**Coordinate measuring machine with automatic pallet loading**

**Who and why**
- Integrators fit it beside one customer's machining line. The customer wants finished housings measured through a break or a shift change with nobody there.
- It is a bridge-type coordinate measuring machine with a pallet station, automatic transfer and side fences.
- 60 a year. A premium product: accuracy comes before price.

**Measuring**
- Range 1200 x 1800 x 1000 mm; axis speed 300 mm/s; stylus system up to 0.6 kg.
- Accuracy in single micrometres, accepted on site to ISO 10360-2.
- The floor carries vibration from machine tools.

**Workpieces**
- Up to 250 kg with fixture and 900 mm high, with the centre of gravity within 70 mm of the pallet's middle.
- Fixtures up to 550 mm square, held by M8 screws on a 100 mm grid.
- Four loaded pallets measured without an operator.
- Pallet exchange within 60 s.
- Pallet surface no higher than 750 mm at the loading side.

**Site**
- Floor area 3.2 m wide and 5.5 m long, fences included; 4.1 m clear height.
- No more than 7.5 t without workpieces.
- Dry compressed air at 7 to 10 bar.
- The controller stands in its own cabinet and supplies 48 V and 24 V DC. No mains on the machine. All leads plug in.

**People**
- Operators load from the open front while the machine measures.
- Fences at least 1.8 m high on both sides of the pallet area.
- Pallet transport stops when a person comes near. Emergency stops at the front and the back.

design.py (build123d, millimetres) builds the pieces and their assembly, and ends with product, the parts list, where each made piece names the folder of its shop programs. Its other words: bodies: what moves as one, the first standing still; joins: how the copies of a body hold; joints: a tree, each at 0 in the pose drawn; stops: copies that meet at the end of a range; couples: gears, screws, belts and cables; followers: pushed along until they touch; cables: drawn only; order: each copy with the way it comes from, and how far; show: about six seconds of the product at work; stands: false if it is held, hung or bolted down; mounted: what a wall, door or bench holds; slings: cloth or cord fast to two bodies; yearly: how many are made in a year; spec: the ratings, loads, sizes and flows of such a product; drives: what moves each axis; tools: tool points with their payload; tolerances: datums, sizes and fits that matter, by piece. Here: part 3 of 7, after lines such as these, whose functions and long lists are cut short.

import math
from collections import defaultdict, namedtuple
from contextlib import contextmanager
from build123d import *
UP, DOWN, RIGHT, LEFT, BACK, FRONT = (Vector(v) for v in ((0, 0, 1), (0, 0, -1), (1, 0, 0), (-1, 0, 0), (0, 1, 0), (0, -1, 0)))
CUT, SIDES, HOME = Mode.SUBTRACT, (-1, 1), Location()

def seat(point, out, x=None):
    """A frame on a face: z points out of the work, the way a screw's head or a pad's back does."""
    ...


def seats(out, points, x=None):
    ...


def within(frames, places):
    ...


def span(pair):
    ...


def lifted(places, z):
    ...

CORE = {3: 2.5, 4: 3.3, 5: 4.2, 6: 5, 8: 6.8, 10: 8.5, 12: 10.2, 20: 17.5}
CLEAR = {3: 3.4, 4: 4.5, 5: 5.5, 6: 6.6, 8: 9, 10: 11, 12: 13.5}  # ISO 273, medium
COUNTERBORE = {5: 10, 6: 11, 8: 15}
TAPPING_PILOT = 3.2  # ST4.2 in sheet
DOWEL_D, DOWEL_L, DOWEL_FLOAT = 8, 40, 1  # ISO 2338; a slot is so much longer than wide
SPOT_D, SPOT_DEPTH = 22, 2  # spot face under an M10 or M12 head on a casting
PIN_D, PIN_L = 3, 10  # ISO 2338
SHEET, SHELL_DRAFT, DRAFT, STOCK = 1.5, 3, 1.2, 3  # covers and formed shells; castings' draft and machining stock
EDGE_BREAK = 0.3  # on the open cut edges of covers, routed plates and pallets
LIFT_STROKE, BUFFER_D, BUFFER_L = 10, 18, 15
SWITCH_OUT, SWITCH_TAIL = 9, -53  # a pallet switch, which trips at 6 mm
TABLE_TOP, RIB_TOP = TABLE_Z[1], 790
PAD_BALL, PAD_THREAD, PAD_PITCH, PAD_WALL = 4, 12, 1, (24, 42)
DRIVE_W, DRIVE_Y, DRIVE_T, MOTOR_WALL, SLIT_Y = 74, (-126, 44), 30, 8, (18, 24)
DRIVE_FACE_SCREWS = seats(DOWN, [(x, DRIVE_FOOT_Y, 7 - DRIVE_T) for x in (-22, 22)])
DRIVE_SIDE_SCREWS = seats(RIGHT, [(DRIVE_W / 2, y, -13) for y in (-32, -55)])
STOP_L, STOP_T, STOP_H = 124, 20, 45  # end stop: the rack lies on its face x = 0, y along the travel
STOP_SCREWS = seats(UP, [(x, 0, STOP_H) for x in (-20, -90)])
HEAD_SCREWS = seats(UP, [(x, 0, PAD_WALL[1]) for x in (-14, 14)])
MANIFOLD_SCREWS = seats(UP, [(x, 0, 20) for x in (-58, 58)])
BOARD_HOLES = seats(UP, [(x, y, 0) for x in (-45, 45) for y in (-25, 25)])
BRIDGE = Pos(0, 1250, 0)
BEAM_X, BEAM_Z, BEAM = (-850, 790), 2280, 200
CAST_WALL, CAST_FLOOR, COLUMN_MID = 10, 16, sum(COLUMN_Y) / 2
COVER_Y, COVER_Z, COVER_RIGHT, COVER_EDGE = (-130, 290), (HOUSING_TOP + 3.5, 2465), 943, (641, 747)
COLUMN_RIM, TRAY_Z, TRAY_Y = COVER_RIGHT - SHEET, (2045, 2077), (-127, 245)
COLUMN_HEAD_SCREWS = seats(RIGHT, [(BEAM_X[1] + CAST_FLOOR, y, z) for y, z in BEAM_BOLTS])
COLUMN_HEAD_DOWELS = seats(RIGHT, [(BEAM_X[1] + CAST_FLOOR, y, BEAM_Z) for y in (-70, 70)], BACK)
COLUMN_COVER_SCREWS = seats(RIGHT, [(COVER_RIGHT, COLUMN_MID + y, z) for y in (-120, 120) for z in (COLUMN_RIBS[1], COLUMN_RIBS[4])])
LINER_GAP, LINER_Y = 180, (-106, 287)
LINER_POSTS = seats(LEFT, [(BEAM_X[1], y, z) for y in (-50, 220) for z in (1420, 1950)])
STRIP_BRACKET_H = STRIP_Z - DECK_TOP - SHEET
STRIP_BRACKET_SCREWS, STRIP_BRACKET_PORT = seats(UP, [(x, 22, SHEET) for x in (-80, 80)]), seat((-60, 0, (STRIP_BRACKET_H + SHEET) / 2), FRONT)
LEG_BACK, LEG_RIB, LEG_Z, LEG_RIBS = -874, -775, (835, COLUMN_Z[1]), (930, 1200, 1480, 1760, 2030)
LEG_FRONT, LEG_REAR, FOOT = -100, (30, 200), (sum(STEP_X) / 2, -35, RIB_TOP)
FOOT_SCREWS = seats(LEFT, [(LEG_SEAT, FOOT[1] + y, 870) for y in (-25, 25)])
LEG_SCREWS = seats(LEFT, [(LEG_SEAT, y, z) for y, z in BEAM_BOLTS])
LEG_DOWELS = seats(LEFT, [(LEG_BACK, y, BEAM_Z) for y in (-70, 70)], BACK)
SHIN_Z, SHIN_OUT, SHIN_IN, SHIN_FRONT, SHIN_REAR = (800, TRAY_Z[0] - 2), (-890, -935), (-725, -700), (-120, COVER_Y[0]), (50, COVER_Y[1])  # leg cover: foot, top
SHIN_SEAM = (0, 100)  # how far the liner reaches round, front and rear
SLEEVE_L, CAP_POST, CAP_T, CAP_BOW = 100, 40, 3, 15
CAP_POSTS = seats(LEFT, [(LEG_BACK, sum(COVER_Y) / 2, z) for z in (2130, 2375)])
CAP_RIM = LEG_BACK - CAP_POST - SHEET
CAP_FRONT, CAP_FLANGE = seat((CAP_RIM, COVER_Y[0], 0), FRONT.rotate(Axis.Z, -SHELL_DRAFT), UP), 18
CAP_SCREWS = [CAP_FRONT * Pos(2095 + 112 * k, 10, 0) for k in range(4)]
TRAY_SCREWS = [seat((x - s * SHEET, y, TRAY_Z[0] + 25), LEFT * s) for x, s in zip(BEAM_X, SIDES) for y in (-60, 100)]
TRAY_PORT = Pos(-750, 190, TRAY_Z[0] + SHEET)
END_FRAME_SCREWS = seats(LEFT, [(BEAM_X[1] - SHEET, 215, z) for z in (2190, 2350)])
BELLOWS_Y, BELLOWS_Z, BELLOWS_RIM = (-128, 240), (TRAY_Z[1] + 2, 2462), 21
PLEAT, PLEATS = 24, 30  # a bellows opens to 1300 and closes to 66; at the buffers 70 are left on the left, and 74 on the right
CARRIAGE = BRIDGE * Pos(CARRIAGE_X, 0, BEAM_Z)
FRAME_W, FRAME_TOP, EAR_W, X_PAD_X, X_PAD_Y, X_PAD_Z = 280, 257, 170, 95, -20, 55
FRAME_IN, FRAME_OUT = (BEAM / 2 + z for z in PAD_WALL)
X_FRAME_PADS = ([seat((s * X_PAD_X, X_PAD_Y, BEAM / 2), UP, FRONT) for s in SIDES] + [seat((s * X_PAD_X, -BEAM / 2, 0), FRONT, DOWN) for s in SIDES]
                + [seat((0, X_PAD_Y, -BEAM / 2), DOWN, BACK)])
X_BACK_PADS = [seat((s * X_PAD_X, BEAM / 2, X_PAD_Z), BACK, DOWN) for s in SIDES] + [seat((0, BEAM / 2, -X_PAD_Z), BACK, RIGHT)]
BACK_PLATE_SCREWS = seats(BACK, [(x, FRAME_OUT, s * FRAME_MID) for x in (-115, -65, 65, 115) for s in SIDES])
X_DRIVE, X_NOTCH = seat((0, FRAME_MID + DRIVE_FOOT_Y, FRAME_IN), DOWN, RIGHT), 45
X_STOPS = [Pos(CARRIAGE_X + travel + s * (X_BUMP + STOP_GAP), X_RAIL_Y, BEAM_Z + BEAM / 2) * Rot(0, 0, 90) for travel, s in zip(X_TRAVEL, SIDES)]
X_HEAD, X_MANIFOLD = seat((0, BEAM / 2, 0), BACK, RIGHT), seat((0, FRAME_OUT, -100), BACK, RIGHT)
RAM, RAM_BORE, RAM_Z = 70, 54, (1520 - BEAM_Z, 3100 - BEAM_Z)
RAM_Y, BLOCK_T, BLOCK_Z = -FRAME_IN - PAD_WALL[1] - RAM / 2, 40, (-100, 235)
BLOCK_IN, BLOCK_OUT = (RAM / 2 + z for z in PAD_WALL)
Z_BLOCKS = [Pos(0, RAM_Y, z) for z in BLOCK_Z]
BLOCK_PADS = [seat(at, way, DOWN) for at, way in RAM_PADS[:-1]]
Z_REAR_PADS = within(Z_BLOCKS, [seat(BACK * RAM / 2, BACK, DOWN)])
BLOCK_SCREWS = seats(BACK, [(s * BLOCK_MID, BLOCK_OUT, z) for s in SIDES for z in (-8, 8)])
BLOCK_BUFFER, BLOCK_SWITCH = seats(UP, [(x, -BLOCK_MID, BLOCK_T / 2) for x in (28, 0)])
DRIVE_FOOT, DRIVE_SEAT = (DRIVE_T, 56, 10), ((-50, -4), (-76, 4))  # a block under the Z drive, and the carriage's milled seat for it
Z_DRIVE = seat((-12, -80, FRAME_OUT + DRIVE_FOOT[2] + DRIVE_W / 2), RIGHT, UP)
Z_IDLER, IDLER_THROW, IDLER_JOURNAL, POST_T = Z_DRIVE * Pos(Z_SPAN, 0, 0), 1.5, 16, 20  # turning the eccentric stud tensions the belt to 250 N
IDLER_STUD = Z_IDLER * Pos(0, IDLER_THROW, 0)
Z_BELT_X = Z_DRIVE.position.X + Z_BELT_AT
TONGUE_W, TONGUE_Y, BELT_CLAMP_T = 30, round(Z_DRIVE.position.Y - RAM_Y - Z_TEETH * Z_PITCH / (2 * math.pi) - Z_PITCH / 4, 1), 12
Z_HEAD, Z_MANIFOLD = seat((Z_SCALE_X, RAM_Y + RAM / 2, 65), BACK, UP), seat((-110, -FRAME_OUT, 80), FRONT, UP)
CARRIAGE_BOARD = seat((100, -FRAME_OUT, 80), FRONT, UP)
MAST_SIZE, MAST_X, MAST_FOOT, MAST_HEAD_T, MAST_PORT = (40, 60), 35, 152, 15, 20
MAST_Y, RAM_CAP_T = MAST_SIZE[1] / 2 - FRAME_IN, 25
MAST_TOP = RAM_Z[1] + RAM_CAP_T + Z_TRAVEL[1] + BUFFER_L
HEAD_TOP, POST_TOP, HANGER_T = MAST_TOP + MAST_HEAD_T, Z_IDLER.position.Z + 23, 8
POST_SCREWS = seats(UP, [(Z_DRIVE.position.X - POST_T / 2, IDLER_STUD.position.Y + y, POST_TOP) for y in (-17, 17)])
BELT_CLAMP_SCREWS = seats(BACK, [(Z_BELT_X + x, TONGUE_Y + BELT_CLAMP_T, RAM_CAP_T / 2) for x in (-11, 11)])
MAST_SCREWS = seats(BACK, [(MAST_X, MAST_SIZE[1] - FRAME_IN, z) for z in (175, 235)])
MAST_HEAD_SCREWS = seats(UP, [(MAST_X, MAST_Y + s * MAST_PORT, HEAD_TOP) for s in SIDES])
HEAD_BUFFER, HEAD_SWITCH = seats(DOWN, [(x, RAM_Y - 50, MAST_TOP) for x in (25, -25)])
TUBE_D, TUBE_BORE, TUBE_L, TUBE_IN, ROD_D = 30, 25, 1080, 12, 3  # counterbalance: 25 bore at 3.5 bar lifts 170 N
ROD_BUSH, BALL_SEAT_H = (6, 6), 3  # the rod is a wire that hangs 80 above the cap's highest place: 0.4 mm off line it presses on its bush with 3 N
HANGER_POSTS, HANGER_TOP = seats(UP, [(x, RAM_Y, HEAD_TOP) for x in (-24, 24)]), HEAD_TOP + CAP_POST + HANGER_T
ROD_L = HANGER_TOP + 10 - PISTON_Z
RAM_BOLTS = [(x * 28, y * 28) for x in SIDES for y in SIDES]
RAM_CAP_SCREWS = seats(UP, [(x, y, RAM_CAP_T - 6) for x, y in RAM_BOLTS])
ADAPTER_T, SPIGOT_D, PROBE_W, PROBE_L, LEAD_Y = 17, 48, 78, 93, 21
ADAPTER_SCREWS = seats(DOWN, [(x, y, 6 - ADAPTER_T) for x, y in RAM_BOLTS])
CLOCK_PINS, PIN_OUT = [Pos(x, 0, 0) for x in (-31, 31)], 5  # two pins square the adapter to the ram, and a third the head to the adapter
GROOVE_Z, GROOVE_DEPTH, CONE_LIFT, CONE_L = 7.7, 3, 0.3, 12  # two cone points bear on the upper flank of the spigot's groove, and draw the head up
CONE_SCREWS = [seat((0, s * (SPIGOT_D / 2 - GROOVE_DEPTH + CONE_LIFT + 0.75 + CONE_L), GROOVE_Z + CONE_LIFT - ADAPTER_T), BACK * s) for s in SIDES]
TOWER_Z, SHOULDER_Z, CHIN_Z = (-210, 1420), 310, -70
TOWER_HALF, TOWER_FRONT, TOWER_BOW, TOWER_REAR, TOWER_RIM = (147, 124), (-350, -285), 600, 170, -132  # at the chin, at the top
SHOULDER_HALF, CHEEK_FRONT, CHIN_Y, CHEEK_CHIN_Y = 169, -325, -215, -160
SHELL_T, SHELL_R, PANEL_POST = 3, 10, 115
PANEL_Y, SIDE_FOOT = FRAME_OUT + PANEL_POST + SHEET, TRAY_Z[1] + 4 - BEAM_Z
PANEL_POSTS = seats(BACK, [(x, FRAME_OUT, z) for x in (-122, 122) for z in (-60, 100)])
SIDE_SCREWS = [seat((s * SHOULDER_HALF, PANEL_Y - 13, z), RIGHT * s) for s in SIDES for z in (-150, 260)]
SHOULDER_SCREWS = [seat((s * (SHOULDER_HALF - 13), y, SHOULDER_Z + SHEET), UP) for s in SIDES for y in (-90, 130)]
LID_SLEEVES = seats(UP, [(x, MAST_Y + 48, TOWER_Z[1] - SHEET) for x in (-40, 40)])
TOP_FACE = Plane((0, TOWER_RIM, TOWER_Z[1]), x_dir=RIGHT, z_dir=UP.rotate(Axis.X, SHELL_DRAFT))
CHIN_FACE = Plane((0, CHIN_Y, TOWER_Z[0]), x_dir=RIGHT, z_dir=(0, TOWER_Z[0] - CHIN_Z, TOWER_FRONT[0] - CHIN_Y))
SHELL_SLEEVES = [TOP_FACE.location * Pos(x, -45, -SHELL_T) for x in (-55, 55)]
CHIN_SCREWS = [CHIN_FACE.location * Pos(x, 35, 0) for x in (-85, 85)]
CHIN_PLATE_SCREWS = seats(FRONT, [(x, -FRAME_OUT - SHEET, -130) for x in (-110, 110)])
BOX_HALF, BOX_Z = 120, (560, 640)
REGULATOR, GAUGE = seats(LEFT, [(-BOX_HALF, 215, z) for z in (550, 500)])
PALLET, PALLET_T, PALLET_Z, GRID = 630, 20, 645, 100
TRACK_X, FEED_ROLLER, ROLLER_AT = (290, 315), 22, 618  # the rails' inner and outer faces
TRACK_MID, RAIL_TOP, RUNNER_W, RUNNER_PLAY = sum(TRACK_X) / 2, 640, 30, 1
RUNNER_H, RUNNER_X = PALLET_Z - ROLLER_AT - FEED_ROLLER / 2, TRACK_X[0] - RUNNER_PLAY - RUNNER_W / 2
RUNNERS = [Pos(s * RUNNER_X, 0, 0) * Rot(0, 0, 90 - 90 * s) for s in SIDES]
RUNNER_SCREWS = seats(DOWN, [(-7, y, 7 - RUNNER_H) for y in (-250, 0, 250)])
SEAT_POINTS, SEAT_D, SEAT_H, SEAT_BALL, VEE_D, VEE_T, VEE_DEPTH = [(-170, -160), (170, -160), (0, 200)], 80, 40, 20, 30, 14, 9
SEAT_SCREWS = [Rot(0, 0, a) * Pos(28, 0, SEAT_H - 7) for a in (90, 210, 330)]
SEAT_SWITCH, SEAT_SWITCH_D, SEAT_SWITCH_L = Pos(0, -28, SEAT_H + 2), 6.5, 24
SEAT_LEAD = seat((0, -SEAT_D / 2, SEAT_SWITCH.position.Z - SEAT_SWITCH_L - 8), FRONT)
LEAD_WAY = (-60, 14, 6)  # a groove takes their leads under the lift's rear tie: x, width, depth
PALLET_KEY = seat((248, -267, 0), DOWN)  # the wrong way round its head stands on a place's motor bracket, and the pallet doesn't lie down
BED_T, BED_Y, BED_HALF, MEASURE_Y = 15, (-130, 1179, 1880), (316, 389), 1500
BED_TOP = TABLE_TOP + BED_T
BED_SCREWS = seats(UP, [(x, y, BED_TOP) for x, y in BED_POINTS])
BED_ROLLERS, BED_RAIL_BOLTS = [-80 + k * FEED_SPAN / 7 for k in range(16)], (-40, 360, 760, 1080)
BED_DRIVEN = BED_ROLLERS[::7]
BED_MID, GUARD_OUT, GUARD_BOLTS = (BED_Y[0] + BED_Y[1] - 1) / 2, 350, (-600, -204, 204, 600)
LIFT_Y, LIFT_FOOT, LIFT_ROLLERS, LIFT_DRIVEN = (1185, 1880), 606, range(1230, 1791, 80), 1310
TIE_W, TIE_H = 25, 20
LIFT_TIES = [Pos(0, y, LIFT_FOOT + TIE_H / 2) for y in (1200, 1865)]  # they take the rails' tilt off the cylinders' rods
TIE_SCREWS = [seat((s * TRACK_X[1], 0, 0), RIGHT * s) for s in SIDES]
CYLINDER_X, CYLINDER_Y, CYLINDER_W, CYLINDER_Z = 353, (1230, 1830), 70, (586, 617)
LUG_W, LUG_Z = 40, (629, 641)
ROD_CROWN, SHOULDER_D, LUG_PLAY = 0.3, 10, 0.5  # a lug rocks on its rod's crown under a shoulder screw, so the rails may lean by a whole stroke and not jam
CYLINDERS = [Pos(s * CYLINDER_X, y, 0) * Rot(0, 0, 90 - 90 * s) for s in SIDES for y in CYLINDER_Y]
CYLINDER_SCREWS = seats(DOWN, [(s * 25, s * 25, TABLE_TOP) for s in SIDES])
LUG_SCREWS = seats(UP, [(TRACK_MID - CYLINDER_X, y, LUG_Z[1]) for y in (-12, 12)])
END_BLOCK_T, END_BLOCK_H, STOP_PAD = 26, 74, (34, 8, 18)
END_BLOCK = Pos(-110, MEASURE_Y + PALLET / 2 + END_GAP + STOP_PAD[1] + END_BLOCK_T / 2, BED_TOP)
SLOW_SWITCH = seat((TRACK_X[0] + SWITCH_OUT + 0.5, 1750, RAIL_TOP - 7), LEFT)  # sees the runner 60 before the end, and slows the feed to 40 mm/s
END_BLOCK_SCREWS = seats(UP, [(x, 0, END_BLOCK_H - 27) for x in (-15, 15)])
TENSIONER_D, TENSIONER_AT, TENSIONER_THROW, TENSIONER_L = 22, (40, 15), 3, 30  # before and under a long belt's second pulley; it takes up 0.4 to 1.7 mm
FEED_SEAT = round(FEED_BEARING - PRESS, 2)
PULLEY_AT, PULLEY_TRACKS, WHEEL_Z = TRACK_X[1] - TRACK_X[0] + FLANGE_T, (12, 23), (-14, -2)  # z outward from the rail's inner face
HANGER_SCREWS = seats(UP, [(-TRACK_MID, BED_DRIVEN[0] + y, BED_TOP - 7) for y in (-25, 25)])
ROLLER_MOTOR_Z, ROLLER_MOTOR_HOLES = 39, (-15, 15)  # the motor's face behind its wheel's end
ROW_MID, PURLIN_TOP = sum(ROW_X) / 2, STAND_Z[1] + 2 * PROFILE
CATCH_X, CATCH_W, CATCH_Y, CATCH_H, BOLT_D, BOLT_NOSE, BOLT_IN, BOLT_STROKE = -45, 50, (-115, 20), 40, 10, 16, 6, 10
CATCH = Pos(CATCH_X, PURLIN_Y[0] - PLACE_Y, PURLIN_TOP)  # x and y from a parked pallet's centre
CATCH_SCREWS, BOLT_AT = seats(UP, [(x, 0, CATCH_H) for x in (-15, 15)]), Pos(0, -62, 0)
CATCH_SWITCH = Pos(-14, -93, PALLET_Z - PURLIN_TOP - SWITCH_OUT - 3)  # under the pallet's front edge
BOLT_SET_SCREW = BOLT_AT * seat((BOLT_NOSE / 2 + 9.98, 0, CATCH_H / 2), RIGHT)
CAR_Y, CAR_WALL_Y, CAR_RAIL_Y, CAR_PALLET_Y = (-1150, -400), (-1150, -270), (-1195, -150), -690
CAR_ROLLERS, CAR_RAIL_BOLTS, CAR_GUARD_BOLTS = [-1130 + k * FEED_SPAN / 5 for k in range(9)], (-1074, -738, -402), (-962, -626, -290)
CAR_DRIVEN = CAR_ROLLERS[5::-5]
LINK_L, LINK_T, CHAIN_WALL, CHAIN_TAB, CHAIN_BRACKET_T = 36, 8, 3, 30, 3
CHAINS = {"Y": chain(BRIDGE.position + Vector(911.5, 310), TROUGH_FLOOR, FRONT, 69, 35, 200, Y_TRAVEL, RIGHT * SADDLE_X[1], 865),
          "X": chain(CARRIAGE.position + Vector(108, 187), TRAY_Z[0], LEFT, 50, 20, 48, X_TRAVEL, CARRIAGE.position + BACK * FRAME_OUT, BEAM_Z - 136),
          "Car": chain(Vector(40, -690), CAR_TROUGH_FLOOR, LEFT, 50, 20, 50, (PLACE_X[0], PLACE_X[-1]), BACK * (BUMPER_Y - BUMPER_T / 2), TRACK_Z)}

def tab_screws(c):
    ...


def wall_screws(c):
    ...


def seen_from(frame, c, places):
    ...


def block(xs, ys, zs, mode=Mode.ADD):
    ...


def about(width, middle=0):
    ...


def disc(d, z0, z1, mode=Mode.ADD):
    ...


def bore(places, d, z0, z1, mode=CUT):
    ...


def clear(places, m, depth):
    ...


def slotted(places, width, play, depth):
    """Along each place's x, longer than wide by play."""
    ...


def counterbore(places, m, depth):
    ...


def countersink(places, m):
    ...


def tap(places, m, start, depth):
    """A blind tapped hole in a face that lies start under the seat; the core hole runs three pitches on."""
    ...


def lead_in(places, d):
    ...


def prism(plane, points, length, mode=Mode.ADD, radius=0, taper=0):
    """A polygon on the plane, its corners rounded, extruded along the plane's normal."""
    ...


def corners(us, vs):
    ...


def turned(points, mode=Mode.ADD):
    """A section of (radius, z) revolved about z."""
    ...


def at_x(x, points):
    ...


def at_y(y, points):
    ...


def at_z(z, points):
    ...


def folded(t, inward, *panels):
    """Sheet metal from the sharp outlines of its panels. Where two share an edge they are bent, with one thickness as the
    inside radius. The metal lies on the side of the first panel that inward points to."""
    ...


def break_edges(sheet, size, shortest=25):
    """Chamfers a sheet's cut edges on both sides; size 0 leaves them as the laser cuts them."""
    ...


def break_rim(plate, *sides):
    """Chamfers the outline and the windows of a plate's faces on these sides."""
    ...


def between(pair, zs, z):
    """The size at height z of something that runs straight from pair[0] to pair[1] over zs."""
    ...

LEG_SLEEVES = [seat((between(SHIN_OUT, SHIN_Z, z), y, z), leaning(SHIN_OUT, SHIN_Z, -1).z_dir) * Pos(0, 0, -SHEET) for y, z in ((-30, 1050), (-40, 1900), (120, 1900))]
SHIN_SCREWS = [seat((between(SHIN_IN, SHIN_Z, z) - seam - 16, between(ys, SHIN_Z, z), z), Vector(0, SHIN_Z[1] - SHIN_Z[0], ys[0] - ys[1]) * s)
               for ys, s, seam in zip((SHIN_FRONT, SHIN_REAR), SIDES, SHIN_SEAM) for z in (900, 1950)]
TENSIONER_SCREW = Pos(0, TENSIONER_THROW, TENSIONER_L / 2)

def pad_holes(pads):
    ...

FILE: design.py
def leg_casting():
    """A web with a flat back, where it is parted, and ribs toward the table; its head and its foot carry stock."""
    def outline(z0, z1, inset=0):
        rear = lambda z: between(LEG_REAR, (LEG_Z[0], LEG_RIBS[-1]), z) - inset
        return [(LEG_FRONT + inset, z0), (rear(z0), z0), (rear(z1), z1), (LEG_FRONT + inset, z1)]

    back, thick = Plane.YZ.offset(LEG_BACK), BEAM_X[0] + STOCK - LEG_BACK
    with BuildPart() as casting:
        prism(back, outline(LEG_Z[0], LEG_RIBS[-1])[:3] + [(LEG_REAR[1], LEG_Z[1]), (LEG_FRONT, LEG_Z[1])], thick, taper=DRAFT)
        prism(back, outline(LEG_RIBS[0], LEG_RIBS[-1]), LEG_RIB - LEG_BACK, taper=DRAFT)
        for z0, z1 in zip(LEG_RIBS, LEG_RIBS[1:]):
            prism(back.offset(CAST_WALL + 2), outline(z0 + CAST_WALL + 2, z1 - (CAST_WALL + 2) * (z1 == LEG_RIBS[-1]), CAST_WALL + 2), 120, CUT, radius=10, taper=-DRAFT)
        fillet(casting.faces().filter_by(lambda f: abs(f.center().X - LEG_BACK - CAST_WALL - 2) < 0.01 and f.normal_at().X > 0.9).edges(), 5)
    return casting.part


def make_leg():
    with BuildPart() as leg:
        add(leg_casting())
        block((BEAM_X[0], 0), (-200, 400), (LEG_RIBS[-1] + 10, 3000), CUT)
        block((BEAM_X[0], 0), (-200, 400), (0, LEG_RIBS[0] - 30), CUT)
        clear(LEG_SCREWS, 12, 30)
        bore(LEG_DOWELS, DOWEL_D - 0.02, 0, -30)
        clear(FOOT_SCREWS, 10, 30)
        bore(LEG_SCREWS + FOOT_SCREWS, SPOT_D, 0, SPOT_DEPTH)
        bore(CAP_POSTS, 6, 0, -30)
        tap(TRAY_SCREWS[:2], 5, SHEET, 12)
        bore(LEG_SLEEVES, 10, 0, -SLEEVE_L)
    return leg.part


def make_foot():
    """Angle that carries the leg on its pad; the origin is that pad's face."""
    with BuildPart() as foot:
        x0, (z0, z1) = BEAM_X[0] - FOOT[0], PAD_WALL
        prism(Plane.XZ.offset(-40), [(x0, z0), (22, z0), (22, z1), (x0 + 22, z1), (x0 + 22, 100), (x0, 100)], 80)
        fillet(foot.edges().filter_by(Axis.Y).sort_by_distance((x0 + 22, 0, z1))[0], 10)
        pad_holes([HOME])
        bore(within([Pos(FOOT).inverse()], FOOT_SCREWS), 10, 0, -50)
    return foot.part


def make_crossbeam():
    """Square ceramic tube with bonded inserts in its thick ends; at each end a hole locates one dowel, and a ground slot clocks the other."""
    with BuildPart() as beam:
        block(BEAM_X, about(BEAM), about(BEAM, BEAM_Z))
        chamfer(beam.edges().filter_by(Axis.X), 2)
        prism(Plane.YZ.offset(BEAM_X[0] + 40), corners(about(BEAM - 32), about(BEAM - 32, BEAM_Z)), BEAM_X[1] - BEAM_X[0] - 80, CUT, radius=12)
        bore([seat((0, 0, BEAM_Z), RIGHT)], 90, *BEAM_X)
        bore(LEG_SCREWS, 12, 0, -50)
        bore(COLUMN_HEAD_SCREWS, 12, 0, -46)
        for locating, clocking in (LEG_DOWELS, COLUMN_HEAD_DOWELS):
            bore([locating], DOWEL_D + 0.02, 0, -DOWEL_L - 3)
            slotted([clocking], DOWEL_D + 0.02, DOWEL_FLOAT, DOWEL_L + 3)
        bore(within(X_STOPS, STOP_SCREWS), 6, 0, -STOP_H - 13)
    return beam.part


def make_strip_bracket():
    with BuildPart() as bracket:
        xs, top = about(200), STRIP_BRACKET_H
        folded(SHEET, UP, at_z(0, corners(xs, (0, 35))), at_y(0, corners(xs, (0, top))), at_z(top, corners(xs, (-40, 0))))
        clear(STRIP_BRACKET_SCREWS, 5, 2)
        bore([STRIP_BRACKET_PORT], 30, 2, -2)
    return bracket.part


def make_column_cover(broken=EDGE_BREAK):
    with BuildPart() as cover:
        (y0, y1), (z0, z1), edge = COVER_Y, COVER_Z, lambda z: between(COVER_EDGE, COVER_Z, z)
        face = [(COVER_RIGHT, z0), (COVER_RIGHT, z1), (COVER_EDGE[1], z1), (COVER_EDGE[0], z0)]
        folded(SHEET, LEFT, at_x(COVER_RIGHT, corners(COVER_Y, COVER_Z)), at_y(y0, face), at_y(y1, face),
               at_z(z1, corners((COVER_EDGE[1] + 2, COVER_RIGHT), (y0 + 4, y1 - 4))),
               [(edge(z), y, z) for y, z in corners((y0, LINER_Y[0] - 1), (z0 + 1, TRAY_Z[0] - 4))])
        clear(COLUMN_COVER_SCREWS, 5, 2)
        break_edges(cover, broken)
    return cover.part


def make_column_liner(broken=EDGE_BREAK):
    with BuildPart() as liner:
        x, zs = BEAM_X[1] - LINER_GAP - SHEET, (COVER_Z[0], TRAY_Z[0] - 2)
        folded(SHEET, RIGHT, at_x(x, corners(LINER_Y, zs)), *[at_y(y, corners((x, BEAM_X[1] - 10), zs)) for y in LINER_Y])
        clear(lifted(LINER_POSTS, LINER_GAP + SHEET), 6, 2)
        break_edges(liner, broken)
    return liner.part


def make_leg_cover(broken=EDGE_BREAK):
    with BuildPart() as cover:
        point = lambda xs, ys, k, back=0: (xs[k] - back, ys[k], SHIN_Z[k])
        folded(SHEET, RIGHT, [point(SHIN_OUT, ys, k) for ys, k in ((SHIN_FRONT, 0), (SHIN_REAR, 0), (SHIN_REAR, 1), (SHIN_FRONT, 1))],
               *[[point(SHIN_OUT, ys, 0), point(SHIN_IN, ys, 0, seam), point(SHIN_IN, ys, 1, seam), point(SHIN_OUT, ys, 1)] for ys, seam in zip((SHIN_FRONT, SHIN_REAR), SHIN_SEAM)])
        clear(lifted(LEG_SLEEVES, SHEET), 5, 2)
        clear(SHIN_SCREWS, 4, 2)
        break_edges(cover, broken, 500)  # along the seams
    return cover.part


def make_leg_liner(broken=EDGE_BREAK):
    with BuildPart() as liner:
        rise = SHIN_Z[1] - SHIN_Z[0]
        front, rear = ([y + s * SHEET * math.hypot(1, (ys[1] - ys[0]) / rise) for y in ys] for ys, s in ((SHIN_FRONT, 1), (SHIN_REAR, -1)))
        point = lambda ys, k, back=0: (SHIN_IN[k] - back, ys[k], SHIN_Z[k])
        folded(SHEET, LEFT, [point(front, 0), point(rear, 0), point(rear, 1), point(front, 1)],
               *[[point(ys, 0), point(ys, 1), point(ys, 1, seam + 28), point(ys, 0, seam + 28)] for ys, seam in zip((front, rear), SHIN_SEAM)])
        bore(SHIN_SCREWS, TAPPING_PILOT, 0, -4)
        break_edges(liner, broken, 500)
    return liner.part


def make_sleeve():
    """Adjustable cover post: M10 outside, tapped M5 in its top face at z = 0."""
    with BuildPart() as sleeve:
        turned([(0, 0), (4.2, 0), (5, -0.8), (5, 0.8 - SLEEVE_L), (4.2, -SLEEVE_L), (0, -SLEEVE_L)])
        tap([HOME], 5, 0, 12)
    return sleeve.part


def make_tray(broken=EDGE_BREAK):
    """Closes the crossbeam from below and carries the X cables."""
    with BuildPart() as tray:
        z = TRAY_Z[0]
        folded(SHEET, UP, at_z(z, corners(BEAM_X, TRAY_Y)), *[at_y(y, corners((CAP_RIM + SHEET + 1, BEAM_X[1] - 4), TRAY_Z)) for y in TRAY_Y],
               *[at_x(x, corners((-85, 130), (z, z + 38))) for x in BEAM_X])
        clear(TRAY_SCREWS, 5, 2)
        prism(Plane.XY.offset(z), corners((660, 735), (120, 225)), 2, CUT, radius=10)
        bore([TRAY_PORT], 30, 0, -2)
        bore(seen_from(BRIDGE, CHAINS["X"], tab_screws(CHAINS["X"])), TAPPING_PILOT, 0, -6)
        break_edges(tray, broken, 150)  # the short edges lie under the covers
    return tray.part


def make_left_frame(broken=EDGE_BREAK):
    """Carries the left bellows; the end cap's front edge is screwed to its flange."""
    with BuildPart() as frame:
        draft, x, (z0, z1), nip = math.radians(SHELL_DRAFT), CAP_RIM + SHEET, (TRAY_Z[0], COVER_Z[1]), 8
        y0, y1 = COVER_Y[0] + CAP_T / math.cos(draft) - SHEET * math.tan(draft), COVER_Y[1]
        folded(SHEET, LEFT, at_x(x, [(y0, z0), (y1 - nip, z0), (y1, z0 + nip), (y1, z1 - nip), (y1 - nip, z1), (y0, z1)]),
               [Vector(x, y0, z) + Plane(CAP_FRONT).y_dir * out for out, z in corners((0, CAP_FLANGE), (z0 + 20, z1 - 20))])
        clear(lifted(CAP_POSTS, CAP_POST + SHEET), 6, 2)
        bore(CAP_SCREWS, TAPPING_PILOT, 0, -6)
        break_edges(frame, broken)
    return frame.part


def make_right_frame(broken=EDGE_BREAK):
    with BuildPart() as frame:
        (y0, y1), (z0, z1) = BELLOWS_Y, BELLOWS_Z
        prism(Plane.YZ.offset(BEAM_X[1]), [(y0, z0), (-104, z0), (-104, 2385), (190, 2385), (190, z0), (y1, z0), (y1, z1), (y0, z1)], -SHEET, radius=3)
        clear(END_FRAME_SCREWS, 5, 2)
        break_edges(frame, broken)
    return frame.part


def cap_form(grow):
    """The end cap's bowed outside, grown by so much; it runs on past the rim."""
    with BuildPart() as form:
        crown, half = CAP_RIM - CAP_POST - CAP_T, (COVER_Y[1] - COVER_Y[0]) / 2
        radius, lean = half ** 2 / (2 * CAP_BOW), math.tan(math.radians(SHELL_DRAFT)) * 30
        prism(Plane.YZ.offset(CAP_RIM + 30), corners((COVER_Y[0] - lean - grow, COVER_Y[1] + lean + grow), (TRAY_Z[0] - lean - grow, COVER_Z[1] + lean + grow)), -90, taper=SHELL_DRAFT)
        bore([Pos(crown + radius, sum(COVER_Y) / 2, 0)], 2 * (radius + grow), 0, 3000, Mode.INTERSECT)
        fillet(form.edges().filter_by(lambda e: e.center().X < CAP_RIM + 29), SHELL_R + grow)
    return form.part


def make_end_cap():
    with BuildPart() as cap:
        add(cap_form(0))
        add(cap_form(-CAP_T), mode=CUT)
        split(bisect_by=Plane.YZ.offset(CAP_RIM - 0.5), keep=Keep.BOTTOM)
        bore(CAP_POSTS, CLEAR[6], CAP_POST, 3 * CAP_POST)
        clear(CAP_SCREWS, 4, CAP_T + 1)
    return cap.part


def make_bellows(length):
    """Pleated cover, open below, from x = 0 to length."""
    with BuildPart() as bellows:
        (y0, y1), (z0, z1) = BELLOWS_Y, BELLOWS_Z
        for wall, mode in ((0, Mode.ADD), (1, CUT)):
            folds = [(k * length / (2 * PLEATS), wall + PLEAT * (k % 2)) for k in range(2 * PLEATS + 1)]
            add(Solid.make_loft([Wire.make_polygon(at_x(x, corners((y0 + d, y1 - d), (z0 - wall, z1 - d)))) for x, d in folds], ruled=True), mode=mode)
    return bellows.part


# ================================================================== carriage, ram and tower
def carriage_casting():
    """A C round the crossbeam, parted behind its front wall; that wall rises into an ear for the upper ram guide."""
    with BuildPart() as casting:
        parting, half, ear, out = Plane.XZ.offset(FRAME_IN), FRAME_W / 2, EAR_W / 2, FRAME_OUT + 4
        prism(parting, [(-half, -out), (half, -out), (half, out), (ear, out), (ear, FRAME_TOP), (-ear, FRAME_TOP), (-ear, out), (-half, out)], FRAME_OUT + STOCK - FRAME_IN, taper=DRAFT)
        for s in SIDES:
            prism(parting, corners((-half, half), sorted((s * (FRAME_IN - 4), s * out))), -2 * FRAME_IN - STOCK, taper=DRAFT)
        fillet([e for e in casting.edges().filter_by(Axis.X) if abs(e.center().Y + FRAME_IN) < 0.01 and abs(abs(e.center().Z) - FRAME_IN + 4) < 0.01], 3)
    return casting.part


def make_carriage():
    with BuildPart() as carriage:
        add(carriage_casting())
        block(about(400), (-FRAME_OUT, FRAME_IN), about(600), Mode.INTERSECT)
        prism(Plane.XY.offset(FRAME_IN - 5), corners(about(2 * X_NOTCH), (15, FRAME_OUT + 20)), 30, CUT, radius=10)  # room for the X drive
        prism(Plane.XY.offset(FRAME_OUT), corners(*DRIVE_SEAT), 10, CUT, radius=10)
        bore(within([Z_DRIVE], DRIVE_SIDE_SCREWS), 8, 0, -DRIVE_W - DRIVE_FOOT[2] - 25)
        bore([p for p in X_FRAME_PADS if abs(p.position.Z) > 1], 36, PAD_WALL[1], PAD_WALL[1] + 5)
        pad_holes(X_FRAME_PADS + Z_REAR_PADS)
        tap(BACK_PLATE_SCREWS, 6, 18, 14)
        clear(within(Z_BLOCKS, BLOCK_SCREWS), 6, 18)
        clear(within([Z_HEAD], HEAD_SCREWS), 4, 18)
        bore(MAST_SCREWS, 8, -MAST_SIZE[1], -MAST_SIZE[1] - 18)
        tap(within([Z_MANIFOLD], MANIFOLD_SCREWS), 4, 20, 11)
        tap(within([CARRIAGE_BOARD], BOARD_HOLES), 3, 0, 8)
        tap(CHIN_PLATE_SCREWS, 5, SHEET, 10)
    return carriage.part


def make_back_plate():
    with BuildPart() as plate:
        face = Plane.XZ.offset(-FRAME_OUT)
        prism(face, corners(about(FRAME_W - 10), about(2 * FRAME_OUT)), FRAME_OUT - FRAME_IN, radius=5)
        prism(face, corners(about(2 * X_NOTCH + 10), (FRAME_IN, FRAME_OUT + 20)), 20, CUT, radius=6.5)
        for s in SIDES:
            prism(face, corners(about(52, s * 100), about(22, -105)), 20, CUT, radius=8)  # hose ways
        pad_holes(X_BACK_PADS)
        clear(BACK_PLATE_SCREWS, 6, 18)
        clear(within([X_HEAD], HEAD_SCREWS), 4, 18)
        bore(PANEL_POSTS, 6, 0, -18)
        bore(within([X_MANIFOLD], MANIFOLD_SCREWS), 4, -20, -38)
        tap(within([X_DRIVE], DRIVE_FACE_SCREWS), 6, DRIVE_T - 7, 14)
        tap(seen_from(CARRIAGE, CHAINS["X"], wall_screws(CHAINS["X"])), 5, CHAIN_BRACKET_T, 11)
    return plate.part


def make_drive_foot():
    with BuildPart() as foot:
        screws = within([Z_DRIVE], DRIVE_SIDE_SCREWS)
        block(about(DRIVE_FOOT[0], Z_DRIVE.position.X - DRIVE_T / 2), about(DRIVE_FOOT[1], sum(p.position.Y for p in screws) / 2), (FRAME_OUT, FRAME_OUT + DRIVE_FOOT[2]))
        clear(screws, 8, DRIVE_W + DRIVE_FOOT[2])
    return foot.part


def make_ram_guide():
    """A U that holds four pads round the ram; the carriage's wall closes it and holds the fifth."""
    with BuildPart() as guide:
        prism(Plane.XY.offset(-BLOCK_T / 2), corners(about(2 * BLOCK_OUT), (-BLOCK_OUT, BLOCK_OUT)), BLOCK_T, radius=6)
        prism(Plane.XY.offset(-BLOCK_T / 2), corners(about(2 * BLOCK_IN), (-BLOCK_IN, 2 * BLOCK_OUT)), BLOCK_T, CUT, radius=10)
        block(about(200), (BLOCK_IN, 100), about(BLOCK_T), CUT)
        pad_holes(BLOCK_PADS)
        tap(BLOCK_SCREWS, 6, 18, 14)
        tap([BLOCK_BUFFER], 6, 0, 11)
        bore([BLOCK_SWITCH], 8, 0, -BLOCK_T)
    return guide.part


def make_ram():
    """Square ceramic tube with bonded inserts in its corners."""
    with BuildPart() as ram:
        block(about(RAM), about(RAM), RAM_Z)
        chamfer(ram.edges().filter_by(Axis.Z), 1)
        prism(Plane.XY.offset(RAM_Z[0]), corners(about(RAM_BORE), about(RAM_BORE)), RAM_Z[1] - RAM_Z[0], CUT, radius=16)
        for z, out in zip(RAM_Z, (DOWN, UP)):
            bore(seats(out, [(x, y, z) for x, y in RAM_BOLTS]), 5, 0, -14)
        for pin, d in zip(lifted(CLOCK_PINS, RAM_Z[0]), (PIN_D + 0.02, PIN_D + 0.2)):  # the second insert is slotted along x
            bore([pin], d, 0, PIN_OUT + 1)
    return ram.part


RAM_CAP_PORT = seat((-RAM / 2, 0, 16), LEFT)


def make_ram_cap():
    """Closes the counterbalance tube; its nose meets the buffers and trips the limit switches, and the belt is clamped to its tongue."""
    with BuildPart() as cap:
        prism(Plane.XY, corners(about(RAM), (-BLOCK_OUT, RAM / 2)), RAM_CAP_T, radius=3)
        block(about(TONGUE_W, Z_BELT_X), (0, TONGUE_Y), (0, RAM_CAP_T))
        fillet(cap.edges().filter_by(Axis.Z).filter_by(lambda e: abs(e.center().Y - RAM / 2) < 0.01 and abs(e.center().X) < TONGUE_W), 6.5)
        tap(BELT_CLAMP_SCREWS, 4, BELT_CLAMP_T, 15)
        disc(TUBE_D + 0.1, 0, TUBE_IN, CUT)
        lead_in([seat((0, 0, 0), DOWN)], TUBE_D + 0.1)
        disc(14, 0, RAM_CAP_T - ROD_BUSH[1], CUT)
        disc(ROD_BUSH[0] - 0.02, 0, RAM_CAP_T, CUT)  # the bush's 0.03 gap seals the rod without friction
        counterbore(RAM_CAP_SCREWS, 5, RAM_CAP_T)
        bore([Pos(0, LEAD_Y, 0)], 7, 0, RAM_CAP_T)
        bore([RAM_CAP_PORT], 5, 0, -6)
        bore([RAM_CAP_PORT], CORE[5], 0, -30)
    return cap.part


def make_balance_tube():
    """Its bore is sized last, by honing after anodising: one diameter within 0.004 from end to end, and straight within 0.3."""
    with BuildPart() as tube:
        disc(TUBE_D, -TUBE_L, 0)
        disc(TUBE_BORE, -TUBE_L, 0, CUT)
    return tube.part


def make_balance_rod():
    with BuildPart() as rod:
        disc(ROD_D, 0, ROD_L)  # M3 at both ends, for thread lock
    return rod.part


def make_ball_seat():
    """Spherical washer and seat, as one pair."""
    with BuildPart() as washer:
        h = BALL_SEAT_H
        turned([(1.7, 0), (5, 0), (5, h - 1.2), (4.6, h - 1), (5, h - 0.8), (5, h), (1.7, h)])
    return washer.part


def make_rod_hanger():
    """Its screws' play sets it over the ram."""
    with BuildPart() as hanger:
        block(about(64), about(16, RAM_Y), (HANGER_TOP - HANGER_T, HANGER_TOP))
        clear(lifted(HANGER_POSTS, CAP_POST + HANGER_T), 6, HANGER_T)
        clear([Pos(0, RAM_Y, HANGER_TOP)], 4, HANGER_T)
    return hanger.part


def make_idler_post():
    with BuildPart() as post:
        x, y, _ = IDLER_STUD.position
        block((x - POST_T, x), about(50, y), (HEAD_TOP, POST_TOP))
        bore([IDLER_STUD], 10.2, 0, -POST_T)
        clear(POST_SCREWS, 6, POST_TOP - HEAD_TOP)
    return post.part


def make_adapter():
    with BuildPart() as adapter:
        prism(Plane.XY, corners(about(RAM), about(RAM)), -ADAPTER_T, radius=1)
        disc(SPIGOT_D, -ADAPTER_T, 0, CUT)
        lead_in([seat((0, 0, -ADAPTER_T), DOWN)], SPIGOT_D)
        counterbore(ADAPTER_SCREWS, 5, ADAPTER_T)
        bore(CONE_SCREWS, 6, 2, -CONE_L)
        bore(CLOCK_PINS, PIN_D - 0.02, 0, -ADAPTER_T)
    return adapter.part


def make_probe_head():
    """Active scanning head; z = 0 is its top face."""
    with BuildPart() as head:
        prism(Plane.XY, corners(about(PROBE_W), about(PROBE_W)), -PROBE_L, radius=14)
        chamfer(head.edges().group_by(Axis.Z)[0], 6)
        r, top = (SPIGOT_D - 0.03) / 2, ADAPTER_T - 2
        root = SPIGOT_D / 2 - GROOVE_DEPTH
        turned([(0, 0), (r, 0), (r, GROOVE_Z - r + root), (root, GROOVE_Z), (r, GROOVE_Z + r - root), (r, top - 0.5), (r - 0.5, top), (0, top)])
        bore(CLOCK_PINS[:1], PIN_D + 0.02, 0, -PIN_OUT - 1)
        disc(14, 5, ADAPTER_T, CUT)  # keyed socket
        bore([seat((0, -PROBE_W / 2, -42), FRONT)], 14, 0, -2)  # status lamp
    return head.part


def make_probe_cover():
    with BuildPart() as cover:
        x = -PROBE_W / 2
        prism(Plane.XZ.offset(-25), [(x, -2), (x - 5, -2), (x - 16, -62), (x, -68)], 50)
        fillet(cover.edges().filter_by(lambda e: e.center().X < x - 4), 2)
    return cover.part


def make_probe_ring():
    with BuildPart() as ring:
        z = -PROBE_L
        turned([(0, z), (41, z), (41, z - 6), (34, z - 12), (0, z - 12)])
    return ring.part


def make_stylus_plate():
    with BuildPart() as plate:
        z = -PROBE_L - 12
        turned([(0, z), (22, z), (22, z - 8), (9, z - 14), (7, z - 40), (0, z - 40)])
        disc(5, z - 40, z - 30, CUT)  # stylus thread M5
    return plate.part


def make_stylus():
    with BuildPart() as stylus:
        turned([(0, 8), (2.5, 8), (2.5, 0), (5.5, 0), (5.5, -10), (2, -16), (2, -74), (0, -74)])
        with Locations((0, 0, -76)):
            Sphere(4)
    return stylus.part


def mast_section():
    with BuildSketch() as section:
        RectangleRounded(*MAST_SIZE, 2)
        Polygon((-17, -27), (-7, -27), (-7, -14), (7, -14), (7, -27), (17, -27), (17, 27), (7, 27), (7, 14), (-7, 14), (-7, 27), (-17, 27), align=None, mode=CUT)
        with Locations(*[(0, s * MAST_PORT) for s in SIDES]):
            Circle(CORE[8] / 2, mode=CUT)
    return section.sketch


def make_mast():
    with BuildPart() as mast:
        extrude(mast_section(), amount=MAST_TOP - MAST_FOOT)
        home = Pos(MAST_X, MAST_Y, MAST_FOOT).inverse()
        clear(within([home], MAST_SCREWS), 8, MAST_SIZE[1])
        bore(within([home], MAST_HEAD_SCREWS), 8, 0, -MAST_HEAD_T - 22)
    return mast.part


def make_mast_head():
    with BuildPart() as head:
        prism(Plane.XY.offset(MAST_TOP), corners(about(140), (RAM_Y - 62, MAST_Y + 62)), MAST_HEAD_T, radius=10)
        clear(MAST_HEAD_SCREWS, 8, MAST_HEAD_T)
        clear([Pos(0, RAM_Y, HEAD_TOP)], 6, MAST_HEAD_T)
        prism(Plane.XY.offset(MAST_TOP), corners(about(20, Z_BELT_X), about(48, Z_IDLER.position.Y)), MAST_HEAD_T, CUT, radius=6.5)
        bore([Pos(p.position.X, p.position.Y, 0) for p in POST_SCREWS + HANGER_POSTS], 6, MAST_TOP, HEAD_TOP)
        bore(LID_SLEEVES + SHELL_SLEEVES, 10, 0, -SLEEVE_L - 10)
        bore([HEAD_BUFFER], 6, 0, -MAST_HEAD_T)
        bore([HEAD_SWITCH], 8, 0, -MAST_HEAD_T)
    return head.part


def tower_half(z):
    return between(TOWER_HALF, (CHIN_Z, TOWER_Z[1]), z)

def tower_form(grow):
    """The front shell's outside, grown by so much; it runs on past its rim and its lower edge."""
    draft, far = math.tan(math.radians(SHELL_DRAFT)), TOWER_RIM + 30
    rise, low = TOWER_Z[1] - CHIN_Z, TOWER_Z[0] - 15

    def trim(*planes):
        for plane in planes:
            split(bisect_by=plane.offset(grow), keep=Keep.BOTTOM)

    soft = lambda e: e.center().Y < far - 0.01 and e.center().Z > low + 0.01
    with BuildPart() as tower:
        axis = seat((0, TOWER_FRONT[0] - 16 + TOWER_BOW, CHIN_Z), (0, TOWER_FRONT[1] - TOWER_FRONT[0], rise), RIGHT)
        bore([axis], 2 * (TOWER_BOW + grow), -300, rise + 200, Mode.ADD)
        block(about(500), (-500, far), (low, 1600), Mode.INTERSECT)
        trim(TOP_FACE, CHIN_FACE, *[Plane((s * TOWER_HALF[0], TOWER_RIM, CHIN_Z), z_dir=(s, -draft, (TOWER_HALF[0] - TOWER_HALF[1]) / rise)) for s in SIDES])
        fillet(tower.edges().filter_by(soft), SHELL_R + grow)
    with BuildPart() as cheeks:
        block(about(500), (CHEEK_FRONT - grow, far), (low, 600))
        trim(Plane((0, TOWER_RIM, SHOULDER_Z), z_dir=(0, -draft, 1)), Plane((0, CHEEK_CHIN_Y, TOWER_Z[0]), z_dir=(0, TOWER_Z[0] - CHIN_Z, CHEEK_FRONT - CHEEK_CHIN_Y)),
             *[Plane((s * SHOULDER_HALF, TOWER_RIM, 0), z_dir=(s, -draft, 0)) for s in SIDES])
        fillet(cheeks.edges().filter_by(soft), SHELL_R + grow)
        add(tower.part)
    return cheeks.part


RAM_SLOT = corners((-RAM / 2 - 4, RAM / 2 + 4), (TOWER_Z[0] - 20, TOWER_Z[0] + 31))


def make_tower_shell():
    with BuildPart() as shell:
        add(tower_form(0))
        add(tower_form(-SHELL_T), mode=CUT)
        block(about(500), (-500, TOWER_RIM), (TOWER_Z[0], 1600), Mode.INTERSECT)
        prism(Plane.XZ, RAM_SLOT, 400, CUT, radius=9)
        clear(lifted(SHELL_SLEEVES, SHELL_T), 5, SHELL_T + 1)
        clear(CHIN_SCREWS, 4, SHELL_T + 1)
    return shell.part


def make_chin_plate(broken=EDGE_BREAK):
    with BuildPart() as plate:
        inside, z, half, y1 = CHIN_FACE.offset(-SHELL_T), TOWER_Z[0] + 2, 130, -FRAME_OUT
        y0 = inside.origin.Y + (z - inside.origin.Z) * inside.y_dir.Y / inside.y_dir.Z
        slot, slope = about(RAM + 8), inside.y_dir * math.copysign(55, inside.y_dir.Z)
        folded(SHEET, UP, at_z(z, [(-half, y0), (slot[0], y0), (slot[0], y1 - 18), (slot[1], y1 - 18), (slot[1], y0), (half, y0), (half, y1), (-half, y1)]),
               at_y(y1, corners(about(2 * half), (z, -122))),
               *[[Vector(x, y0, z) + slope * k for x, k in corners(xs, (0, 1))] for xs in ((-half + 15, slot[0] - 15), (slot[1] + 15, half - 15))])
        clear(CHIN_PLATE_SCREWS, 5, 2)
        bore(CHIN_SCREWS, TAPPING_PILOT, 0, -6)
        break_edges(plate, broken)
    return plate.part


def make_tower_half(s, broken=EDGE_BREAK):
    """One side of the tower behind the shell, with half of its back and its lid."""
    with BuildPart() as half:
        (z0, z1), y0 = (SHOULDER_Z + SHEET, TOWER_Z[1]), TOWER_RIM + 1
        x0, x1 = s * tower_half(z0), s * tower_half(z1)
        folded(SHEET, LEFT * s, [(x0, y0, z0), (x0, TOWER_REAR, z0), (x1, TOWER_REAR, z1), (x1, y0, z1)],
               at_y(TOWER_REAR, [(x0, z0), (s * 45, z0), (s * 45, BOX_Z[0] + 20), (s * 0.5, BOX_Z[0] + 20), (s * 0.5, z1), (x1, z1)]),
               at_z(z1, corners((x1, s * 0.5), (y0, TOWER_REAR - 4))), at_z(z0, corners((x0, s * (SHOULDER_HALF - 4)), (y0, TOWER_REAR - 4))))
        clear(lifted(LID_SLEEVES, SHEET), 5, 2)
        clear(SHOULDER_SCREWS, 4, 2)
        break_edges(half, broken)
    return half.part


def make_shoulder(s, broken=EDGE_BREAK):
    """Side of the carriage housing; a bellows is fastened round its opening."""
    with BuildPart() as side:
        x, y0, (a, b) = s * SHOULDER_HALF, TOWER_RIM + 1, (BELLOWS_Y[0] + BELLOWS_RIM, BELLOWS_Y[1] - BELLOWS_RIM)
        top = BELLOWS_Z[1] - BEAM_Z - BELLOWS_RIM
        folded(SHEET, LEFT * s, at_x(x, [(y0, SIDE_FOOT), (a, SIDE_FOOT), (a, top), (b, top), (b, SIDE_FOOT), (PANEL_Y, SIDE_FOOT), (PANEL_Y, SHOULDER_Z), (y0, SHOULDER_Z)]),
               at_z(SHOULDER_Z, corners((x, s * (BOX_HALF + 8)), (y0, PANEL_Y))))
        clear(SIDE_SCREWS, 4, 2)
        bore(SHOULDER_SCREWS, TAPPING_PILOT, 0, -4)
        break_edges(side, broken)
    return side.part


def make_back_panel(broken=EDGE_BREAK):
    with BuildPart() as panel:
        half = SHOULDER_HALF - SHEET
        folded(SHEET, FRONT, at_y(PANEL_Y, corners(about(2 * half), (SIDE_FOOT, SHOULDER_Z - 2))),
               *[at_x(s * half, corners((PANEL_Y - 28, PANEL_Y), (SIDE_FOOT, SHOULDER_Z - 6))) for s in SIDES])
        clear(lifted(PANEL_POSTS, PANEL_POST + SHEET), 6, 2)
        bore(SIDE_SCREWS, TAPPING_PILOT, 0, -4)
        clear(BOX_SCREWS, 4, 2)
        break_edges(panel, broken)
    return panel.part


BOX_SCREWS = seats(BACK, [(x, PANEL_Y, SHOULDER_Z - 18) for x in (-80, 80)])


def make_back_box(broken=EDGE_BREAK):
    """Hood behind the tower, over the counterbalance regulator."""
    with BuildPart() as box:
        y0, y1, z0 = TOWER_REAR + 2, PANEL_Y - SHEET, SHOULDER_Z - 32
        folded(SHEET, FRONT, at_y(y1, corners(about(2 * BOX_HALF), (z0, BOX_Z[0]))),
               [(x, *((y1, BOX_Z[0]), (y0, BOX_Z[1]))[k]) for x, k in corners(about(2 * BOX_HALF - 8), (0, 1))],
               *[at_x(s * BOX_HALF, [(y1, z0), (y1, BOX_Z[0]), (y0, BOX_Z[1]), (y0, z0)]) for s in SIDES])
        bore([REGULATOR, GAUGE], 12.5, 0, -2)
        bore(BOX_SCREWS, TAPPING_PILOT, 0, -4)
        break_edges(box, broken)
    return box.part


# ================================================================== pallets and feed
def vee_places():
    """The three grooves point at the pallet's middle."""
    return [Pos(x, y, 0) * Rot(0, 0, math.degrees(math.atan2(y, x))) for x, y in SEAT_POINTS]


def make_pallet():
    with BuildPart() as pallet:
        prism(Plane.XY, corners(about(PALLET), about(PALLET)), PALLET_T, radius=12)
        break_rim(pallet, UP, DOWN)
        grid = [(i * GRID, j * GRID) for i in range(-2, 3) for j in range(-2, 3)]
        bore([Pos(x, y, 0) for x, y in grid if (x, y) not in SEAT_POINTS], 8, 0, PALLET_T)  # M8 fixture grid, but for the place over a vee
        bore([PALLET_KEY], 10, 0, -PALLET_T)
        bore(vee_places(), VEE_D + 0.1, 0, VEE_T)
        bore([Pos(0, 0, -PURLIN_TOP) * CATCH * BOLT_AT], BOLT_D + 2.5, 0, BOLT_IN + 3)
        tap(within(RUNNERS, RUNNER_SCREWS), 6, RUNNER_H - 7, 13)
    return pallet.part


def make_runner():
    """Hangs under z = 0."""
    with BuildPart() as runner:
        y = PALLET / 2 - 3
        prism(Plane.YZ.offset(-RUNNER_W / 2), [(-y, 0), (-y, 2 - RUNNER_H), (12 - y, -RUNNER_H), (y - 12, -RUNNER_H), (y, 2 - RUNNER_H), (y, 0)], RUNNER_W)
        for s in SIDES:
            prism(Plane.XY, [(RUNNER_W / 2 - 3, s * y), (RUNNER_W / 2, s * y), (RUNNER_W / 2, s * (y - 12))][::s], -RUNNER_H, CUT)
        counterbore(RUNNER_SCREWS, 6, RUNNER_H)
    return runner.part


def make_vee():
    with BuildPart() as vee:
        turned([(0, 0), (VEE_D / 2, 0), (VEE_D / 2, VEE_T - 0.5), (VEE_D / 2 - 0.5, VEE_T), (0, VEE_T)])
        prism(Plane.YZ.offset(-VEE_D), [(-VEE_DEPTH, 0), (VEE_DEPTH, 0), (0, VEE_DEPTH)], 2 * VEE_D, CUT)
        bore([seat((0, 0, VEE_DEPTH - 1), RIGHT)], 3, -VEE_D, VEE_D)  # the wheel runs out here
        block(about(2 * VEE_D), about(3), (0, VEE_DEPTH - 1), CUT)
    return vee.part


def make_seat():
    with BuildPart() as body:
        r = SEAT_D / 2
        turned([(0, 0), (r - 0.5, 0), (r, 0.5), (r, SEAT_H - 2), (r - 2, SEAT_H), (0, SEAT_H)])
        disc(SEAT_BALL + 0.05, SEAT_H - 12, SEAT_H, CUT)
        lead_in([Pos(0, 0, SEAT_H)], SEAT_BALL + 0.05)
        counterbore(SEAT_SCREWS, 6, SEAT_H)
        bore([SEAT_SWITCH], SEAT_SWITCH_D + 0.3, 0, -SEAT_SWITCH.position.Z)
        bore([SEAT_LEAD], 5, 0, -SEAT_D / 2 - SEAT_SWITCH.position.Y)
    return body.part


SEATS = [Pos(x, MEASURE_Y + y, BED_TOP) for x, y in SEAT_POINTS]


def rail_screws(ys, sides=SIDES):
    return [seat((s * TRACK_MID, y, RAIL_TOP - 9), UP) for s in sides for y in ys]


def guard_screws(ys, s):
    return seats(UP, [(s * TRACK_MID, y, RAIL_TOP + SHEET) for y in ys])


def bed_guard_screws(s):
    return guard_screws([BED_MID + s * y for y in GUARD_BOLTS], s)


def axle(s, y):
    """A roller's axis on the rail's inner face; z points outward, through the rail."""
    return seat((s * TRACK_X[0], y, ROLLER_AT), RIGHT * s, UP)


def bed_holes(ys):
    screws = [p for p in BED_SCREWS if ys[0] < p.position.Y < ys[1]]
    clear(screws, 12, BED_T)
    countersink(screws, 12)


def make_front_bed():
    with BuildPart() as bed:
        ys = (BED_Y[0], BED_Y[1] - 1)
        prism(Plane.XY.offset(TABLE_TOP), corners(about(2 * BED_HALF[0]), ys), BED_T, radius=3)
        break_rim(bed, UP)
        bed_holes(ys)
        bore(rail_screws(BED_RAIL_BOLTS), 8, 0, -60)
        counterbore(HANGER_SCREWS, 6, BED_T)
    return bed.part


def make_rear_bed():
    with BuildPart() as bed:
        ys, top = (BED_Y[1] + 1, BED_Y[2]), Plane.XY.offset(BED_TOP)
        prism(top, corners(about(2 * BED_HALF[1]), ys), -BED_T, radius=3)
        for k in range(3):
            prism(top, corners(about(26), about(120, 1270 + 155 * k)), -BED_T, CUT, radius=12)
        for s in SIDES:
            for y in CYLINDER_Y:
                prism(top, corners(sorted((s * (CYLINDER_X - CYLINDER_W / 2 - 1), s * 400)), about(CYLINDER_W + 2, y)), CYLINDER_Z[0] - BED_TOP, CUT, radius=6.5)
        prism(top, corners((-400, 4 - TRACK_X[1]), about(44, LIFT_DRIVEN)), CYLINDER_Z[0] - BED_TOP, CUT, radius=6.5)
        prism(top, corners(about(LEAD_WAY[1], LEAD_WAY[0]), (ys[1] - 50, ys[1] + 20)), -LEAD_WAY[2], CUT, radius=6.5)
        break_rim(bed, UP)
        bed_holes(ys)
        clear(within(CYLINDERS, CYLINDER_SCREWS), 5, BED_T)
        countersink(within(CYLINDERS, CYLINDER_SCREWS), 5)
        bore(within(SEATS, SEAT_SCREWS) + within([END_BLOCK], END_BLOCK_SCREWS), 6, 0, -90)
    return bed.part


def roller_rail(s, ys, foot, rollers, driven=(), ties=()):
    block(sorted(s * x for x in TRACK_X), ys, (foot, RAIL_TOP))
    bore([axle(s, y) for y in rollers if y not in driven], 10, 0, 25)  # tapped M10
    if driven:
        bore([axle(s, y) for y in driven], FEED_SEAT, 0, 25)
        lead_in([axle(s, y) * end for y in driven for end in (Rot(180, 0, 0), Pos(0, 0, span(TRACK_X)))], FEED_SEAT)
    if ties:
        clear(within(ties, [TIE_SCREWS[s > 0]]), 8, 25)
        countersink(within(ties, [TIE_SCREWS[s > 0]]), 8)


def tensioners(ys):
    """On the left rail's outer face, one for each long belt between these driven rollers."""
    return [seat((-TRACK_X[1], b - math.copysign(TENSIONER_AT[0], b - a), ROLLER_AT - TENSIONER_AT[1]), LEFT, UP) for a, b in zip(ys, ys[1:])]


def make_cross_tie():
    with BuildPart() as tie:
        block(about(2 * TRACK_X[0]), about(TIE_W), about(TIE_H))
        tap(TIE_SCREWS, 8, span(TRACK_X), 18)
    return tie.part


def make_stop_pad():
    with BuildPart() as pad:
        block(about(STOP_PAD[0]), (0, STOP_PAD[1]), about(STOP_PAD[2]))
    return pad.part


def make_catch_block():
    """Holds the bolt that keeps a parked pallet, and the switch that sees it."""
    with BuildPart() as holder:
        block(about(CATCH_W), CATCH_Y, (0, CATCH_H))
        clear(CATCH_SCREWS, 6, CATCH_H)
        bore([BOLT_AT], BOLT_NOSE, 0, CATCH_H)
        bore([BOLT_SET_SCREW], 6, 10, -12)
        bore([CATCH_SWITCH], 8, 0, -CATCH_SWITCH.position.Z)
    return holder.part


def make_bed_rail(s):
    with BuildPart() as rail:
        roller_rail(s, (BED_Y[0], BED_Y[1] - 1), BED_TOP, BED_ROLLERS, BED_DRIVEN if s < 0 else ())
        counterbore(rail_screws(BED_RAIL_BOLTS, [s]), 8, 50)
        tap(bed_guard_screws(s), 4, SHEET, 8)
        if s < 0:
            tap(within(tensioners(BED_DRIVEN), [TENSIONER_SCREW]), 5, TENSIONER_L / 2, 17)
    return rail.part


def make_car_rail(s):
    with BuildPart() as rail:
        roller_rail(s, CAR_RAIL_Y, BED_TOP, CAR_ROLLERS, CAR_DRIVEN if s < 0 else ())
        counterbore(rail_screws(CAR_RAIL_BOLTS, [s]), 8, 50)
        if s < 0:
            tap(guard_screws(CAR_GUARD_BOLTS, s), 4, SHEET, 8)
            tap(within(tensioners(CAR_DRIVEN), [TENSIONER_SCREW]), 5, TENSIONER_L / 2, 17)
    return rail.part


LIFT_MOTOR = axle(-1, LIFT_DRIVEN) * Pos(0, 0, WHEEL_Z[0] + ROLLER_MOTOR_Z) * Rot(180, 0, 0)


def roller_motor_screws(grip):
    return seats(UP, [(0, y, grip) for y in ROLLER_MOTOR_HOLES])


def make_lift_rail(s):
    with BuildPart() as rail:
        roller_rail(s, LIFT_Y, LIFT_FOOT, LIFT_ROLLERS, [LIFT_DRIVEN] if s < 0 else (), LIFT_TIES)
        for y in CYLINDER_Y:
            block(about(800), about(LUG_W + 0.4, y), (LUG_Z[0], RAIL_TOP), CUT)
        tap(within(CYLINDERS[2:] if s > 0 else CYLINDERS[:2], LUG_SCREWS), 6, LUG_Z[1] - LUG_Z[0], 15)
        if s < 0:
            clear(within([LIFT_MOTOR], roller_motor_screws(25)), 3, 25)
        else:
            bore([SLOW_SWITCH], 8, SWITCH_OUT + 1, -span(TRACK_X))
    return rail.part


def make_lug():
    """Hangs a lift rail on a cylinder, whose axis is z."""
    with BuildPart() as lug:
        prism(Plane.XY.offset(LUG_Z[0]), corners((TRACK_X[0] - CYLINDER_X, 22), about(LUG_W)), LUG_Z[1] - LUG_Z[0], radius=2)
        clear(LUG_SCREWS, 6, span(LUG_Z))
        countersink(LUG_SCREWS, 6)
        disc(SHOULDER_D + LUG_PLAY, *LUG_Z, CUT)
    return lug.part


def make_cylinder():
    with BuildPart() as body:
        prism(Plane.XY.offset(CYLINDER_Z[0]), corners(about(CYLINDER_W), about(CYLINDER_W)), CYLINDER_Z[1] - CYLINDER_Z[0], radius=7)
        disc(63, CYLINDER_Z[0] + 4, CYLINDER_Z[1] - 7, CUT)
        disc(24.06, CYLINDER_Z[1] - 7, CYLINDER_Z[1], CUT)
        bore(CYLINDER_SCREWS, 5, 0, -18)
    return body.part


def make_cylinder_rod():
    with BuildPart() as rod:
        disc(62.94, CYLINDER_Z[0] + 4 + LIFT_STROKE, CYLINDER_Z[1] - 7)
        turned([(0, CYLINDER_Z[1] - 7), (12, CYLINDER_Z[1] - 7), (12, LUG_Z[0] - ROD_CROWN), (7, LUG_Z[0]), (0, LUG_Z[0])])
        disc(8, LUG_Z[0] - 15, LUG_Z[0], CUT)
    return rod.part


END_SWITCH = seat((0, SWITCH_OUT - END_BLOCK_T / 2 - 4.5, 58), FRONT)  # its face lies 3.5 behind the pads'
END_PADS = [Pos(s * 15, -END_BLOCK_T / 2 - STOP_PAD[1], END_BLOCK_H - STOP_PAD[0] / 2) * Rot(0, 90, 0) for s in SIDES]


def make_end_block():
    with BuildPart() as stop:
        prism(Plane.XY, corners(about(52), about(END_BLOCK_T)), END_BLOCK_H, radius=2)
        clear(END_BLOCK_SCREWS, 6, END_BLOCK_H)
        bore(END_BLOCK_SCREWS, COUNTERBORE[6], 0, END_BLOCK_H)
        bore([END_SWITCH], 8, -25, 20)
    return stop.part
